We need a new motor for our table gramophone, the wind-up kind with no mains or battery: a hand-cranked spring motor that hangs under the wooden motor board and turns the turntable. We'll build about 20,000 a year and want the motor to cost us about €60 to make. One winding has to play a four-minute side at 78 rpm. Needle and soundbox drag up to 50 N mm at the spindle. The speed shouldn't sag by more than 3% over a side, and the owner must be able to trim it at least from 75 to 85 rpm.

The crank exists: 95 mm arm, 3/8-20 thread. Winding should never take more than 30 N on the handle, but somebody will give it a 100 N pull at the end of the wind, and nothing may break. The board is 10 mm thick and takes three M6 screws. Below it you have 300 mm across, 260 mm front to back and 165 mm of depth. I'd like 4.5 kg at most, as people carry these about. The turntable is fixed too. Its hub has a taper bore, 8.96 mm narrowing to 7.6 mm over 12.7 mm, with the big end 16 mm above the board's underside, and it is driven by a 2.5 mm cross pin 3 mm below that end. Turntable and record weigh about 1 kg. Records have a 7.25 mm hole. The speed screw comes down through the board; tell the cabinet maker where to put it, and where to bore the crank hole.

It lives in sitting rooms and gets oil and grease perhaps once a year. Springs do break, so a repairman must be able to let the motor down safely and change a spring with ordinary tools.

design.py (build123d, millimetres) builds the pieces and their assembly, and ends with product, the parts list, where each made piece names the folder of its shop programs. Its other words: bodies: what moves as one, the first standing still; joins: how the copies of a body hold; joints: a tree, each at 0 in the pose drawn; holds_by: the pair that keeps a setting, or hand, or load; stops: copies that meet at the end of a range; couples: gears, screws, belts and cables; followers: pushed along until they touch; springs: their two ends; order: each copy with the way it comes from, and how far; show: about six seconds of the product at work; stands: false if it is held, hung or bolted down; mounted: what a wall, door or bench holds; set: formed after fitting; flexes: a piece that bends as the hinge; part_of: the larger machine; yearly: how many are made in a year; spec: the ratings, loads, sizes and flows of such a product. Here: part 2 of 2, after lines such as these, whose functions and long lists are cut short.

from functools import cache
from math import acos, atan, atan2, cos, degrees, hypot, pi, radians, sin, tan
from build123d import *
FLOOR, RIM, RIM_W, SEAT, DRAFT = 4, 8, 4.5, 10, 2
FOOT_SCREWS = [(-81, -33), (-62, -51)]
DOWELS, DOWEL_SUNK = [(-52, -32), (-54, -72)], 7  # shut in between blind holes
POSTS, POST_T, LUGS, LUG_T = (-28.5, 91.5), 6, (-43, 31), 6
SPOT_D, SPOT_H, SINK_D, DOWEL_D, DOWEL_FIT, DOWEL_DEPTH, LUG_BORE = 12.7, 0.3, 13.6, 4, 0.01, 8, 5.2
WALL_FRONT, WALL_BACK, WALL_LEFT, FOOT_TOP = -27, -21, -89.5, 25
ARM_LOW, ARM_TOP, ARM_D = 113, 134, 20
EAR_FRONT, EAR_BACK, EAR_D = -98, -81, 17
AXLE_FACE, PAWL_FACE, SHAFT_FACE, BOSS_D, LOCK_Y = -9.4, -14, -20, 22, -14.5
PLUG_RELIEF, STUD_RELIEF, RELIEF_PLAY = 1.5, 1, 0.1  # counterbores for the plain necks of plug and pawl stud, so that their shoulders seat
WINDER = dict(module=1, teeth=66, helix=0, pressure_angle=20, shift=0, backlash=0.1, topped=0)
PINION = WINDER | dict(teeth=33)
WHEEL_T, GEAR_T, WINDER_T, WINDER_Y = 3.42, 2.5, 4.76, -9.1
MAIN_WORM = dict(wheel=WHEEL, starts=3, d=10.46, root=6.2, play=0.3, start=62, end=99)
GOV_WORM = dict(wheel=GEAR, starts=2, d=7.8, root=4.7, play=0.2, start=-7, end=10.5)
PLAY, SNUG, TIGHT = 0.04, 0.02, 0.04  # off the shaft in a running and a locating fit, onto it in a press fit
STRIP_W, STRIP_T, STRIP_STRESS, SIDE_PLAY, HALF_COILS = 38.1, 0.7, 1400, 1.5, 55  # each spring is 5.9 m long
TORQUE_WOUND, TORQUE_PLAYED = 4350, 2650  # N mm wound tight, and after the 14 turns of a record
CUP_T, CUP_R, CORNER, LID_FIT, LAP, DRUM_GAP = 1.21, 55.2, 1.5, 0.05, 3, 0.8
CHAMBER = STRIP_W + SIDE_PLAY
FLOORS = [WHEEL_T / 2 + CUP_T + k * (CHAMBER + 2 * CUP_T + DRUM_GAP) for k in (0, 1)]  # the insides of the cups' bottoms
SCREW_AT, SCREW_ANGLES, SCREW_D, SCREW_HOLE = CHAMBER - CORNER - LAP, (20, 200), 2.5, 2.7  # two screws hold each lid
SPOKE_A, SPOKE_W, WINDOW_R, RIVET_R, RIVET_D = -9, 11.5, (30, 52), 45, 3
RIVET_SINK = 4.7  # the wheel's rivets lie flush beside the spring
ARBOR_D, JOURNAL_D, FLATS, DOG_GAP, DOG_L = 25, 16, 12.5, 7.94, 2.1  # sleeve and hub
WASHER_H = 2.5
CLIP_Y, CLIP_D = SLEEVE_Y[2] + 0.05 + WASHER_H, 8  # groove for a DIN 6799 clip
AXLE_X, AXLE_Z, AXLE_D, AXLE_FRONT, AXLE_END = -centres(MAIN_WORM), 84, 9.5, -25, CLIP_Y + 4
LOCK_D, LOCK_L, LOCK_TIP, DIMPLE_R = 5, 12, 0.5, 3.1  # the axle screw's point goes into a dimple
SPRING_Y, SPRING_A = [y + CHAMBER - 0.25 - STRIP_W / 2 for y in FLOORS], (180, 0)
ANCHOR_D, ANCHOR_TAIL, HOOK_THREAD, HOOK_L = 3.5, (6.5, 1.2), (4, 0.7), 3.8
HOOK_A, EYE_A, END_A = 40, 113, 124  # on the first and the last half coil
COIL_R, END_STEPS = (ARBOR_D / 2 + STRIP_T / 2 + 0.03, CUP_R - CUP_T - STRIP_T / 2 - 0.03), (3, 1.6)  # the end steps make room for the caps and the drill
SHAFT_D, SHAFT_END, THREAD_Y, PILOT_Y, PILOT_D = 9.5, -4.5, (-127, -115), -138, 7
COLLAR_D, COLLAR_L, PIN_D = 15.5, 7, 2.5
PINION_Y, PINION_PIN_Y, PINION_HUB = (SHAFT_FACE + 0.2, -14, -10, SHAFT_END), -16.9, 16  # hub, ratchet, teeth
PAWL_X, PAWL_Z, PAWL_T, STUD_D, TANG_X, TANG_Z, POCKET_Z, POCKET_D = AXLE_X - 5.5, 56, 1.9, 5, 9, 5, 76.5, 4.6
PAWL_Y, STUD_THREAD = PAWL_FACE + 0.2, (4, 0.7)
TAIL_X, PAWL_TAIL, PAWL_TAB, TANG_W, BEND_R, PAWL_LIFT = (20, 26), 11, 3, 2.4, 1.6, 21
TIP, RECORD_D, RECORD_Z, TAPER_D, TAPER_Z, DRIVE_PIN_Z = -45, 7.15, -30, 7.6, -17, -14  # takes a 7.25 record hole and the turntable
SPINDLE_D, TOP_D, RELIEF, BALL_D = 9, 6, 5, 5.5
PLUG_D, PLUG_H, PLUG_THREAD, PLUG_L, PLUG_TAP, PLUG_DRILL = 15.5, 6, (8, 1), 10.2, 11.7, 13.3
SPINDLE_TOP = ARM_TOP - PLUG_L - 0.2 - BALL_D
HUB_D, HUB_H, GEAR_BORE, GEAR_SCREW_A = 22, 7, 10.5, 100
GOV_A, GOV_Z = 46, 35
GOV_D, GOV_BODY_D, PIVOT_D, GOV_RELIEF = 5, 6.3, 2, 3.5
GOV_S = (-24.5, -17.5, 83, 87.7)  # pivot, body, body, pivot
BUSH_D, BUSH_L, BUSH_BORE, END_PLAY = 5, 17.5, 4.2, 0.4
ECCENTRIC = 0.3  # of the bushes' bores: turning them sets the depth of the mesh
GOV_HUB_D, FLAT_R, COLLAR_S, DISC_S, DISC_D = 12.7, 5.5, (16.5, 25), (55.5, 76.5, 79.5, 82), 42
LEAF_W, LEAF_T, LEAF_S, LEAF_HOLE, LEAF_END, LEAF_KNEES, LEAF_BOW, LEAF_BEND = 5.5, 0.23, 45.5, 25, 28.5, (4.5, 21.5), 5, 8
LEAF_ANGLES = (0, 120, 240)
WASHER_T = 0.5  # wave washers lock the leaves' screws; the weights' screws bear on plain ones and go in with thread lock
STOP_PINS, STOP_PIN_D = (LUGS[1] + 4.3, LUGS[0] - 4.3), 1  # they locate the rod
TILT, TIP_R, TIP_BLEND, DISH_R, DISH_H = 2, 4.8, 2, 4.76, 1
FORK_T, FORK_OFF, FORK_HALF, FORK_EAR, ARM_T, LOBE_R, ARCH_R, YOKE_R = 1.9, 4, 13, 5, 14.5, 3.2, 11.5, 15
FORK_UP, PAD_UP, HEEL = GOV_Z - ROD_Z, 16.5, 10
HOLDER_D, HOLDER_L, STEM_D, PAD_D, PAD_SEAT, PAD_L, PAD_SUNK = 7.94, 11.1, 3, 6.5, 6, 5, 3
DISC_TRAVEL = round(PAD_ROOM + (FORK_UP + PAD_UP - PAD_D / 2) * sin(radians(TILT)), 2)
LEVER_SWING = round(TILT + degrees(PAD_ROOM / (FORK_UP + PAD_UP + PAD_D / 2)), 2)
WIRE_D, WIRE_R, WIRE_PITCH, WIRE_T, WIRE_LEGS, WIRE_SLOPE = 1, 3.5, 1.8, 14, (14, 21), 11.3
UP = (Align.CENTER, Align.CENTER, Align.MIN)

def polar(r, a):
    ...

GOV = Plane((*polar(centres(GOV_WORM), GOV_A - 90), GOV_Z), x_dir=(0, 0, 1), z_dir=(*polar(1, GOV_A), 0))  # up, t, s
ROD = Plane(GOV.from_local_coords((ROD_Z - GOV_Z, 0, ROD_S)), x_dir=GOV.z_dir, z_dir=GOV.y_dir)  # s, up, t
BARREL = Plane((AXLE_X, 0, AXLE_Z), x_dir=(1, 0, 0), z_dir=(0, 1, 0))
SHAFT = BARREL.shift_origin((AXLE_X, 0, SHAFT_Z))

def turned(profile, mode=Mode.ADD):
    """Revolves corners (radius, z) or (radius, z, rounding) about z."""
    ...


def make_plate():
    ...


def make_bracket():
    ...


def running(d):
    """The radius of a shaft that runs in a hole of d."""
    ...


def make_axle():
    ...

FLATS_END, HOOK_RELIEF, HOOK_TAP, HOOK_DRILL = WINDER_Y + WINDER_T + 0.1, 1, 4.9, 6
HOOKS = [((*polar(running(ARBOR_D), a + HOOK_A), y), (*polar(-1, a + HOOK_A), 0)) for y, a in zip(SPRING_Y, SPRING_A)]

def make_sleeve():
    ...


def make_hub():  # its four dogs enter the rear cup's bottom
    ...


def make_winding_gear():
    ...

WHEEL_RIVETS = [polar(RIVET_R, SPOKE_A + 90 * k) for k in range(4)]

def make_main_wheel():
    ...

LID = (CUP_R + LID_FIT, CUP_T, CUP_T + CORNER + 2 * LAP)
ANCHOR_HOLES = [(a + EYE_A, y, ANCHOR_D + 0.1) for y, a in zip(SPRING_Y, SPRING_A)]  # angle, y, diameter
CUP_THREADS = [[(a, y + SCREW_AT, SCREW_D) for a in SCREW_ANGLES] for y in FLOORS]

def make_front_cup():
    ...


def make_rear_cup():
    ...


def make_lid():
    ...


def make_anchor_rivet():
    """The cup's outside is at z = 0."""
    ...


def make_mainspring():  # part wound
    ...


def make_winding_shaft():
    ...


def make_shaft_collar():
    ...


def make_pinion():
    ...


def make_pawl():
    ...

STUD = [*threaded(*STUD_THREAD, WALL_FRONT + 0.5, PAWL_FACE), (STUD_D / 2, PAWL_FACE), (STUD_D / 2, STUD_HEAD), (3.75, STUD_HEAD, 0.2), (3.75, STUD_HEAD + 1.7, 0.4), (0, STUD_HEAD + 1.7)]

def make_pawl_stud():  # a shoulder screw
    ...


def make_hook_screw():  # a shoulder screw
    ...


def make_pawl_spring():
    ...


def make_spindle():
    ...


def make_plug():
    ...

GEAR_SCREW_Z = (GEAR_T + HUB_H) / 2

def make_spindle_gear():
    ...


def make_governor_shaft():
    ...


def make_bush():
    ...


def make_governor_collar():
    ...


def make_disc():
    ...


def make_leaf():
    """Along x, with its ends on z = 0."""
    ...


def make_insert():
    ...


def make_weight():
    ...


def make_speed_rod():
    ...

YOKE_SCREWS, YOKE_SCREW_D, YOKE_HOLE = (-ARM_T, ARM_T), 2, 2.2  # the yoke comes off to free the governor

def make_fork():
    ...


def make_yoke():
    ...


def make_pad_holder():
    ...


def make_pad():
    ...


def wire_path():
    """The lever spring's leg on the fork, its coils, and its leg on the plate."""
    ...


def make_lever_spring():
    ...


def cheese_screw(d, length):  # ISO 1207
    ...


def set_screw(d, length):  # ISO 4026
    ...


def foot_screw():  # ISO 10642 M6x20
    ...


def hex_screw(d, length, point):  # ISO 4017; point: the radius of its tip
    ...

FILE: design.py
def wheel_rivet():  # DIN 660, its tail set flush in the countersink
    r, low = RIVET_D / 2, -WHEEL_T - CUP_T
    with BuildPart() as rivet:
        turned([(0, low - 1.8), (2.6, low - 1.8, 1.7), (2.6, low), (r, low), (r, r - RIVET_SINK / 2), (RIVET_SINK / 2, 0), (0, 0)])
    return rivet.part


def ring(d, bore, length):
    with BuildPart() as part:
        Cylinder(d / 2, length, align=UP)
        if bore:
            Hole(bore / 2)
    return part.part

def e_clip():  # DIN 6799 8
    with BuildPart() as clip:
        add(ring(16, CLIP_D, 1))
        Box(8, 6.5, 2, align=(Align.MIN, Align.CENTER, Align.CENTER), mode=Mode.SUBTRACT)
    return clip.part


BASE = Pos(0, 0, -TIP)
AT_BARREL, AT_SHAFT, AT_GOV, AT_ROD = (BASE * p.location for p in (BARREL, SHAFT, GOV, ROD))
AT_GEAR = BASE * Pos(0, 0, GOV_Z) * Rot(0, 0, GOV_A - 90)
AT_FORK = AT_ROD * Rot(0, 0, TILT) * Pos(-FORK_OFF - FORK_T) * Rot(0, 90, 0)
AT_YOKE = AT_FORK * Pos(0, FORK_UP, FORK_T)
AT_PAWL = BASE * Pos(PAWL_X, PAWL_Y + PAWL_T, PAWL_Z) * Rot(90, 0, 0)
AT_WIRE = AT_ROD * Rot(0, 0, TILT) * Pos(0, 0, WIRE_T)
outward = lambda a, r, z: Rot(0, 0, a) * Pos(r, 0, z) * Rot(0, 90, 0)
AT_LEAVES = [AT_GOV * outward(a, FLAT_R, LEAF_S) for a in LEAF_ANGLES]
AT_SCREWS = [AT_BARREL * outward(a, LID[0] + CUP_T, y) for threads in CUP_THREADS for a, y, _ in threads]
AT_ANCHORS = [AT_BARREL * outward(a, CUP_R, y) for a, y, _ in ANCHOR_HOLES]
AT_HOOKS = [AT_BARREL * outward(a + HOOK_A, running(ARBOR_D), y) for y, a in zip(SPRING_Y, SPRING_A)]
AT_BUSHES = AT_GOV * Pos(-ECCENTRIC)

if __name__ == "__main__":
    mainspring, bush, leaf, weight, insert = make_mainspring(), make_bush(), make_leaf(), make_weight(), make_insert()
    assembly = Compound(children=[
        BASE * make_plate(),  # Plate-1
        BASE * make_bracket(),  # Bracket-1
        *[BASE * Pos(x, y) * Rot(180, 0, 0) * Pos(0, 0, -0.1) * foot_screw() for x, y in FOOT_SCREWS],  # Foot screw
        *[BASE * Pos(x, y, SEAT - DOWEL_SUNK) * ring(DOWEL_D, 0, 12) for x, y in DOWELS],  # Dowel
        AT_BARREL * make_axle(),  # Axle-1
        AT_BARREL * outward(0, DIMPLE_R + 0.6 * LOCK_TIP + LOCK_L, LOCK_Y) * hex_screw(LOCK_D, LOCK_L, LOCK_TIP),  # Axle screw-1
        AT_BARREL * Pos(0, 0, CLIP_Y - WASHER_H) * ring(30, 10.5, WASHER_H),  # Washer-1
        AT_BARREL * Pos(0, 0, CLIP_Y + 0.05) * e_clip(),  # Clip-1
        AT_BARREL * make_sleeve(),  # Sleeve-1
        AT_BARREL * Pos(0, 0, WINDER_Y) * make_winding_gear(),  # Winding gear-1
        AT_BARREL * Pos(0, 0, FLATS_END - 0.05) * ring(28, 17, WASHER_H),  # Thrust washer-1
        AT_BARREL * make_main_wheel(),  # Main wheel-1
        AT_BARREL * make_front_cup(),  # Front cup-1
        AT_BARREL * make_rear_cup(),  # Rear cup-1
        AT_BARREL * make_hub(),  # Hub-1
        *[AT_BARREL * Pos(0, 0, y + CHAMBER + CUP_T) * Rot(180, 0, 0) * make_lid() for y in FLOORS],  # Lid
        *[AT_BARREL * Pos(0, 0, y) * Rot(0, 0, a) * mainspring for y, a in zip(SPRING_Y, SPRING_A)],  # Mainspring
        *[AT_BARREL * Pos(x, y, FLOORS[0]) * wheel_rivet() for x, y in WHEEL_RIVETS],  # Wheel rivet
        *[at * make_anchor_rivet() for at in AT_ANCHORS],  # Anchor rivet
        *[at * make_hook_screw() for at in AT_HOOKS],  # Hook screw
        *[at * ring(6, 2.7, WASHER_T) for at in AT_SCREWS],  # Lid washer
        *[at * Pos(0, 0, WASHER_T) * cheese_screw(SCREW_D, 3) for at in AT_SCREWS],  # Lid screw
        AT_SHAFT * make_winding_shaft(),  # Winding shaft-1
        AT_SHAFT * Pos(0, 0, EAR_FRONT - 0.2 - COLLAR_L) * make_shaft_collar(),  # Shaft collar-1
        AT_SHAFT * outward(90, (SHAFT_D - PLAY) / 2 + 3, EAR_FRONT - 0.2 - COLLAR_L / 2) * set_screw(3, 3),  # Collar screw-1
        AT_SHAFT * make_pinion(),  # Pinion-1
        AT_SHAFT * outward(0, -8, PINION_PIN_Y) * ring(2.5, 1.5, 16),  # Cross pin-1
        AT_PAWL * make_pawl(),  # Pawl-1
        AT_BARREL * Pos(PAWL_X - AXLE_X, AXLE_Z - PAWL_Z) * make_pawl_stud(),  # Pawl stud-1
        BASE * Pos(PAWL_X + TANG_X, PAWL_Y + PAWL_T / 2, PAWL_Z + TANG_Z) * make_pawl_spring(),  # Pawl spring-1
        BASE * make_spindle(),  # Spindle-1
        BASE * outward(0, -8, DRIVE_PIN_Z) * ring(2.5, 1.5, 16),  # Cross pin-2
        BASE * Pos(0, 0, SPINDLE_TOP + BALL_D / 2) * Sphere(BALL_D / 2),  # Ball-1
        BASE * Pos(0, 0, ARM_TOP) * Rot(0, 0, 45) * make_plug(),  # Plug-1
        AT_GEAR * make_spindle_gear(),  # Spindle gear-1
        AT_GEAR * outward(GEAR_SCREW_A, MAIN_WORM["d"] / 2 + 5, GEAR_SCREW_Z) * set_screw(4, 5),  # Gear screw-1
        AT_GOV * make_governor_shaft(),  # Governor shaft-1
        AT_BUSHES * Pos(0, 0, GOV_S[0] - END_PLAY / 2 + BUSH_BORE - BUSH_L) * bush,  # Bush-1
        AT_BUSHES * Pos(0, 0, GOV_S[3] + END_PLAY / 2 - BUSH_BORE + BUSH_L) * Rot(180, 0, 0) * bush,  # Bush-2
        *[AT_BUSHES * outward(0, (BUSH_D - PLAY) / 2 + 6, s) * Rot(0, 0, 45) * cheese_screw(2.5, 6) for s in POSTS],  # Bush screw
        AT_GOV * make_governor_collar(),  # Governor collar-1
        AT_GOV * outward(180, (GOV_D - PLAY) / 2 + 4, sum(COLLAR_S) / 2) * set_screw(2.5, 4),  # Governor screw-1
        AT_GOV * make_disc(),  # Disc-1
        *[at * leaf for at in AT_LEAVES],  # Leaf
        *[at * Pos(x, 0, LEAF_T) * ring(5, 2.2, WASHER_T) for x in (-LEAF_HOLE, LEAF_HOLE) for at in AT_LEAVES],  # Leaf washer
        *[at * Pos(x, 0, LEAF_T + WASHER_T) * cheese_screw(2, 3) for x in (-LEAF_HOLE, LEAF_HOLE) for at in AT_LEAVES],  # Leaf screw
        *[at * Pos(0, 0, LEAF_BOW + LEAF_T) * weight for at in AT_LEAVES],  # Weight
        *[at * Pos(0, 0, LEAF_BOW + LEAF_T) * insert for at in AT_LEAVES],  # Insert
        *[at * Pos(0, 0, LEAF_BOW - WASHER_T) * ring(6, 2.7, WASHER_T) for at in AT_LEAVES],  # Weight washer
        *[at * Pos(0, 0, LEAF_BOW - WASHER_T) * Rot(180, 0, 0) * cheese_screw(2.5, 4) for at in AT_LEAVES],  # Weight screw
        AT_ROD * make_speed_rod(),  # Speed rod-1
        AT_ROD * outward(TILT + 180, -3, 0) * ring(PIN_D, 1.5, 10),  # Fork pin-1
        *[AT_ROD * outward(90, -4, t) * ring(STOP_PIN_D, 0.6, 8) for t in STOP_PINS],  # Stop pin
        AT_FORK * make_fork(),  # Fork-1
        AT_YOKE * make_yoke(),  # Yoke-1

        *[AT_YOKE * Pos(x, 0, FORK_T) * hex_screw(YOKE_SCREW_D, 4, 0.75) for x in YOKE_SCREWS],  # Yoke screw
        AT_YOKE * Pos(0, PAD_UP, FORK_T) * make_pad_holder(),  # Pad holder-1
        AT_YOKE * Pos(0, PAD_UP, FORK_T + HOLDER_L - PAD_SUNK) * make_pad(),  # Pad-1
        AT_WIRE * make_lever_spring(),  # Lever spring-1
    ])


def point(place, x=0, y=0, z=0):
    return [round(v, 3) for v in (place * Pos(x, y, z)).position]


def way(place, x=0, y=0, z=0):
    return [round(b - a, 3) for a, b in zip(point(place), point(place, x, y, z))]


def copies(name, *numbers):
    return [f"{name}-{k}" for k in numbers or [1]]


def made(material, finish, **more):
    return dict(material=material, finish=finish, **more)


def slotted(d, length, pitch):
    return {"bought": f"ISO 1207 slotted cheese head screw M{d}x{length}", "material": "steel", "finish": "steel",
            "threads": [{"male": True, "d": d, "pitch": pitch, "from": [0, 0, 0], "to": [0, 0, -length]}]}


def spring_pin(size):
    return {"bought": f"ISO 8752 spring pin {size}", "material": "spring steel", "finish": "steel"}


def tapped(d, pitch, place, start, end, male=False):
    return {"male": male, "d": d, "pitch": pitch, "from": point(place, z=start), "to": point(place, z=end)}


IRON, STEEL, BRASS, SHEET = ("cast iron", "#b0aca2 paint"), ("free-cutting steel 11SMnPb30", "steel"), ("brass C360", "brass"), ("steel DC01", "nickel")
HEADED, LEVER = ("cold-heading steel C10C", "steel"), ("structural steel S355", "zinc steel")

MADE = {
    "Plate": made(*IRON), "Bracket": made(*IRON, threads=[tapped(*PLUG_THREAD, Pos(0, 0, ARM_TOP), -PLUG_RELIEF, -PLUG_TAP), tapped(*STUD_THREAD, Pos(PAWL_X, 0, PAWL_Z) * Rot(-90, 0, 0), PAWL_FACE - STUD_RELIEF, WALL_FRONT)]),
    "Axle": made("steel C45", "steel"), "Sleeve": made(*STEEL, threads=[tapped(*HOOK_THREAD, Plane(HOOKS[1][0], z_dir=HOOKS[1][1]).location, HOOK_RELIEF, HOOK_TAP)]),
    "Hub": made(*STEEL, threads=[tapped(*HOOK_THREAD, Plane(HOOKS[0][0], z_dir=HOOKS[0][1]).location, HOOK_RELIEF, (ARBOR_D - JOURNAL_D) / 2)]),
    "Hook screw": made(*HEADED, threads=[tapped(*HOOK_THREAD, Pos(), -1, -HOOK_L, True)]), "Winding gear": made("steel C45", "blackened steel"), "Main wheel": made("brass C260", "brass"),
    "Front cup": made(*SHEET), "Rear cup": made(*SHEET), "Lid": made(*SHEET), "Anchor rivet": made(*HEADED, set=True), "Mainspring": made("spring steel", "blackened steel", flexible=True),
    "Winding shaft": made("steel C45", "steel"), "Shaft collar": made(*STEEL), "Pinion": made("sintered steel", "blackened steel"),
    "Pawl": made("steel DC01", "steel"), "Pawl stud": made(*HEADED, threads=[tapped(*STUD_THREAD, Pos(), PAWL_FACE - 1, STUD[0][1], True)]), "Pawl spring": made("spring steel", "steel"),
    "Spindle": made("steel C45", "steel"), "Plug": made(*HEADED, threads=[tapped(*PLUG_THREAD, Pos(), -1.5, -PLUG_L, True)]), "Spindle gear": made(*BRASS),
    "Governor shaft": made("steel C45", "steel"), "Bush": made("brass C360", "nickel"), "Governor collar": made(*BRASS), "Disc": made(*BRASS),
    "Leaf": made("spring steel", "steel", flexible=True), "Weight": made("zinc", "#6b727c paint"), "Insert": made(*BRASS),
    "Speed rod": made(*LEVER), "Fork": made(*LEVER), "Yoke": made(*LEVER),
    "Pad holder": made(*STEEL), "Pad": made("leather", "#4a4038 leather"), "Lever spring": made("spring steel", "steel", flexible=True),
}
BOUGHT = {
    "Foot screw": "ISO10642 M6x20", "Dowel": "ISO2338 4x12", "Clip": "DIN6799 8", "Ball": f"BALL {BALL_D}",
    "Lid washer": "DIN137 M2.5", "Yoke screw": "ISO4017 M2x4",
    "Collar screw": "ISO4026 M3x3", "Gear screw": "ISO4026 M4x5", "Governor screw": "ISO4026 M2.5x4", "Leaf washer": "DIN137 M2", "Weight washer": "ISO7089 M2.5",
}
STEP_UP, GOV_STEP_UP = (w["wheel"]["teeth"] / w["starts"] for w in (MAIN_WORM, GOV_WORM))
THREE, Y, Z, S, T = (1, 2, 3), [0, 1, 0], [0, 0, 1], way(AT_GOV, z=1), way(AT_ROD, z=1)
back = lambda v: [-c for c in v]
put = lambda names, come_from=None, travel=20, **more: {"put": names, **({"from": come_from, "travel": travel} if come_from else {}), **more}
screwed = lambda *numbers: [put(copies(name, k), way(AT_SCREWS[k - 1], z=1), 10) for k in numbers for name in ("Lid washer", "Lid screw")]
WIRE, PLAYED = wire_path(), 3 * 78 * 6 / STEP_UP  # the barrel's degrees in three seconds at 78 rpm

product = {
    "name": "Gramophone spring motor",
    "yearly": 20000,
    "part_of": "gramophone", "stands": False, "mounted": ["Plate-1"],
    "pieces": {**{name: dict(folder=name.lower().replace(" ", "_"), **piece) for name, piece in MADE.items()}, **{name: {"bought": size} for name, size in BOUGHT.items()},
               "Bush screw": slotted(2.5, 6, 0.45), "Weight screw": slotted(2.5, 4, 0.45), "Leaf screw": slotted(2, 3, 0.4), "Lid screw": slotted(SCREW_D, 3, 0.45),
               "Axle screw": {"bought": "hexagon head set screw with cone point M5x12", "material": "steel", "finish": "steel", "threads": [tapped(LOCK_D, 0.8, Pos(), 0, 1.2 - LOCK_L, True)]},
               **{name: {"bought": size, "material": "steel", "finish": "zinc steel"} for name, size in (("Washer", "ISO 7093 large washer 10"), ("Thrust washer", "ISO 7092 small washer 16"))},
               "Wheel rivet": {"bought": "DIN 660 round head solid rivet 3x6", "material": "steel", "finish": "steel", "set": True},
               "Cross pin": spring_pin("2.5x16"), "Fork pin": spring_pin("2.5x10"), "Stop pin": spring_pin("1x8")},
    "bodies": {
        "frame": ["Plate-1", "Bracket-1"],
        "crank": ["Winding shaft-1", "Shaft collar-1", "Collar screw-1", "Pinion-1", "Cross pin-1"],
        "pawl": ["Pawl-1"],
        "sleeve": ["Sleeve-1", "Winding gear-1", "Thrust washer-1", "Hook screw-2"],
        "rear drum": ["Rear cup-1", "Lid-2", "Hub-1", "Hook screw-1", "Anchor rivet-2", "Mainspring-2", *copies("Lid washer", 3, 4), *copies("Lid screw", 3, 4)],
        "barrel": ["Front cup-1", "Lid-1", "Main wheel-1", *copies("Wheel rivet", 1, 2, 3, 4), "Anchor rivet-1", "Mainspring-1", *copies("Lid washer", 1, 2), *copies("Lid screw", 1, 2)],
        "spindle": ["Spindle-1", "Cross pin-2", "Spindle gear-1", "Gear screw-1"],
        "governor": ["Governor shaft-1", "Governor collar-1", "Governor screw-1", *copies("Leaf", *THREE), *copies("Leaf screw", 4, 5, 6), *copies("Leaf washer", 4, 5, 6)],
        "disc": ["Disc-1", *copies("Leaf screw", *THREE), *copies("Leaf washer", *THREE)],
        **{f"weight {k}": [f"Weight-{k}", f"Insert-{k}", f"Weight washer-{k}", f"Weight screw-{k}"] for k in THREE},
        "lever": ["Speed rod-1", "Fork-1", "Yoke-1", "Pad holder-1", "Pad-1", "Fork pin-1", *copies("Stop pin", 1, 2), *copies("Yoke screw", 1, 2)],
    },
    "joins": [
        *[[f"Dowel-{k}", "Plate-1", "press"] for k in (1, 2)],
        ["Anchor rivet-1", "Front cup-1", "stake"], ["Anchor rivet-2", "Rear cup-1", "stake"],
        ["Cross pin-1", "Winding shaft-1", "press"], ["Cross pin-2", "Spindle-1", "press"],
        *[[f"Weight-{k}", f"Insert-{k}", "overmould"] for k in THREE], *[[pin, "Speed rod-1", "press"] for pin in ("Fork pin-1", *copies("Stop pin", 1, 2))],
        ["Pad holder-1", "Yoke-1", "press"], ["Pad-1", "Pad holder-1", "press"],
    ],
    "joints": [
        {"name": "crank", "type": "hinge", "on": "frame", "moves": "crank", "at": point(AT_SHAFT, z=-50), "axis": Y, "holds_by": ["Pawl-1", "Pinion-1"]},
        {"name": "pawl", "type": "hinge", "on": "frame", "moves": "pawl", "at": point(AT_PAWL), "axis": back(Y), "range": [-0.2, PAWL_LIFT]},
        {"name": "sleeve", "type": "hinge", "on": "frame", "moves": "sleeve", "at": point(AT_BARREL), "axis": back(Y)},
        {"name": "rear drum", "type": "hinge", "on": "frame", "moves": "rear drum", "at": point(AT_BARREL, z=FLOORS[1]), "axis": back(Y)},  # it floats between the springs, half as far as each end turns
        {"name": "barrel", "type": "hinge", "on": "frame", "moves": "barrel", "at": point(AT_BARREL), "axis": back(Y)},
        {"name": "spindle", "type": "hinge", "on": "frame", "moves": "spindle", "at": point(BASE), "axis": Z},
        {"name": "governor", "type": "hinge", "on": "frame", "moves": "governor", "at": point(AT_GOV), "axis": back(S)},
        {"name": "disc", "type": "slide", "on": "governor", "moves": "disc", "at": point(AT_GOV, z=DISC_S[1]), "axis": back(S), "range": [0, DISC_TRAVEL], "holds_by": "load"},
        *[{"name": f"weight {k}", "type": "hinge", "on": "governor", "moves": f"weight {k}", "at": point(at, LEAF_KNEES[1]), "axis": way(at, y=1), "range": [0, 6],
           "flexes": f"Leaf-{k}", "holds_by": "load"} for k, at in zip(THREE, AT_LEAVES)],
        # The cabinet's speed screw bears on the board side of the rod's tip, and the lever spring holds the tip against it
        {"name": "lever", "type": "hinge", "on": "frame", "moves": "lever", "at": point(AT_ROD), "axis": back(T), "range": [0, LEVER_SWING]},
    ],
    "stops": [{"joint": "lever", "at": 0, "between": ["Fork-1", "Plate-1"]}, {"joint": "lever", "at": LEVER_SWING, "between": ["Pad-1", "Disc-1"]},
              {"joint": "disc", "at": DISC_TRAVEL, "between": ["Disc-1", "Pad-1"]}, {"joint": "pawl", "at": PAWL_LIFT, "between": ["Pawl-1", "Bracket-1"]}],
    "couples": [
        {"follows": "sleeve", "drive": "crank", "ratio": PINION["teeth"] / WINDER["teeth"], "between": ["Winding gear-1", "Pinion-1"]},
        {"follows": "spindle", "drive": "barrel", "ratio": STEP_UP, "between": ["Spindle-1", "Main wheel-1"]},
        {"follows": "governor", "drive": "spindle", "ratio": GOV_STEP_UP, "between": ["Governor shaft-1", "Spindle gear-1"]},
    ],
    "followers": [{"joint": "pawl", "between": ["Pawl-1", "Pinion-1"], "toward": -1}],
    "springs": [
        *[{"copy": f"Mainspring-{k + 1}", "from": [inner, point(AT_HOOKS[k], z=STRIP_T / 2)], "to": [outer, point(AT_ANCHORS[k], z=COIL_R[1] - CUP_R)]}
          for k, (inner, outer) in enumerate((("rear drum", "barrel"), ("sleeve", "rear drum")))],
        {"copy": "Pawl spring-1", "from": ["pawl", point(AT_PAWL, TANG_X, TANG_Z, PAWL_T / 2)], "to": ["frame", point(AT_PAWL, TANG_X, POCKET_Z - PAWL_Z, PAWL_T / 2)]},
        {"copy": "Lever spring-1", "from": ["lever", point(AT_WIRE, *WIRE[0] @ 0)], "to": ["frame", point(AT_WIRE, *WIRE[2] @ 1)]},
    ],
    "order": [
        {"group": "rear cup", "steps": [put(["Rear cup-1"]), put(["Anchor rivet-2"], way(AT_ANCHORS[1], z=-1), 10)]},
        *[{"group": name.lower(), "steps": [put(copies(name)), put(copies("Hook screw", k), way(at, z=1))]} for name, k, at in zip(("Hub", "Sleeve"), (1, 2), AT_HOOKS)],
        # Each spring is hooked on its anchor, wound in, hooked on its arbor and packed with graphite grease
        {"group": "barrel", "steps": [
            put(["Front cup-1"]), put(["Anchor rivet-1"], way(AT_ANCHORS[0], z=-1), 10), put(["Main wheel-1"], back(Y)), put(copies("Wheel rivet", 1, 2, 3, 4), back(Y)),
            put(["@hub"], Y, 60), put(["Mainspring-1"], in_place="wound"), put(["Lid-1"], Y), *screwed(1, 2),
            put(["@rear cup"], Y), put(["@sleeve"], Y, 110), put(["Mainspring-2"], in_place="wound"), put(["Lid-2"], Y), *screwed(3, 4),
            put(["Thrust washer-1"], back(Y)), put(["Winding gear-1"], back(Y))]},
        *[{"group": f"leaf {k}", "steps": [put([f"Insert-{k}"]), put([f"Weight-{k}"], way(at, z=1)), *[put(copies(name, k), way(at, z=-1)) for name in ("Leaf", "Weight washer", "Weight screw")]]}
          for k, at in zip(THREE, AT_LEAVES)],
        {"group": "yoke", "steps": [put(["Yoke-1"]), put(["Pad holder-1"], way(AT_FORK, z=1)), put(["Pad-1"], way(AT_FORK, z=1))]},
        {"group": "governor", "steps": [
            put(["Governor shaft-1"]), put(["Governor collar-1"], S, 80), put(["Governor screw-1"], back(Z)), put(["Disc-1"], S, 40),
            *[put(names, way(at, z=1)) for k, at in zip(THREE, AT_LEAVES) for names in ([f"@leaf {k}"], copies("Leaf washer", k, k + 3), copies("Leaf screw", k, k + 3))]]},
        {"group": "bracket", "steps": [put(["Bracket-1"]), put(["Pawl spring-1"], back(Z), 8), put(["Pawl-1"], Y), put(["Pawl stud-1"], Y)]},
        put(["Plate-1"]), put(copies("Dowel", 1, 2), Z),
        {"group": "spindle", "steps": [put(["Spindle-1"]), put(["Spindle gear-1"], back(Z), 90), put(["Gear screw-1"], way(AT_GEAR, *polar(1, GEAR_SCREW_A)))]},
        put(["@spindle"], Z, 90), put(["Cross pin-2"], [1, 0, 0]),
        put(["Lever spring-1"], Z, 30), put(["Fork-1"], path=[way(AT_FORK, z=-10), [0, 0, 50]]), put(["Speed rod-1"], T, 90), put(["Fork pin-1"], way(AT_FORK, z=-1), 10), put(copies("Stop pin", 1, 2), Z),
        put(["@governor"], path=[[2.5 * c for c in T], [0, 0, 60]]),
        put(["Bush-1"], back(S)), put(["Bush-2"], S), put(copies("Bush screw", 1, 2), Z),
        put(["@yoke"], way(AT_FORK, y=1), 30), put(copies("Yoke screw", 1, 2), way(AT_FORK, z=1), 5),
        put(["@bracket"], Z, 120), put(copies("Foot screw", 1, 2), back(Z), 25), put(["Ball-1"], Z), put(["Plug-1"], Z),
        put(["@barrel"], [-1, 0, 0], 130), put(["Axle-1"], Y, 125), put(["Axle screw-1"], [1, 0, 0], 14), put(["Washer-1"], Y), put(["Clip-1"], [-1, 0, 0]),
        put(["Pinion-1"], path=[[0, 0, -4], [-60, 0, 0]]), put(["Winding shaft-1"], back(Y), 100), put(["Cross pin-1"], [-1, 0, 0], 30),
        put(["Shaft collar-1"], back(Y), 50), put(["Collar screw-1"], back(Z), 6),
    ],
    "show": [{"move": {"crank": 720, "rear drum": 180}, "seconds": 2}, {"move": {"lever": 1.6, "disc": 0.8, **{f"weight {k}": 3 for k in THREE}, "barrel": 10, "rear drum": 185}, "seconds": 1},
             {"move": {"barrel": 10 + PLAYED, "rear drum": 185 + PLAYED / 2}, "seconds": 3, "steady": True}],
    "spec": {"grams": 6200, "mates": [["Plate-1", "M6"], ["Winding shaft-1", "3/8-20"]],
             "work": [{"drive": "crank", "by": "hand", "out": "sleeve", "travel": 180, "newtons": TORQUE_WOUND, "rated": 30 * 95},  # the cabinet's crank, 95 long, screws onto the shaft
                      {"drive": "barrel", "by": "spring", "out": "spindle", "travel": 360 * STEP_UP, "newtons": 50, "rated": TORQUE_PLAYED}],  # the needle's drag, at the end of a record
             "loads": [{"joint": "crank", "newton_metres": 9.5}, {"joint": "lever", "newtons": 20}]},  # a hand's 100 N on the crank with the springs wound tight, a finger on the rod
}
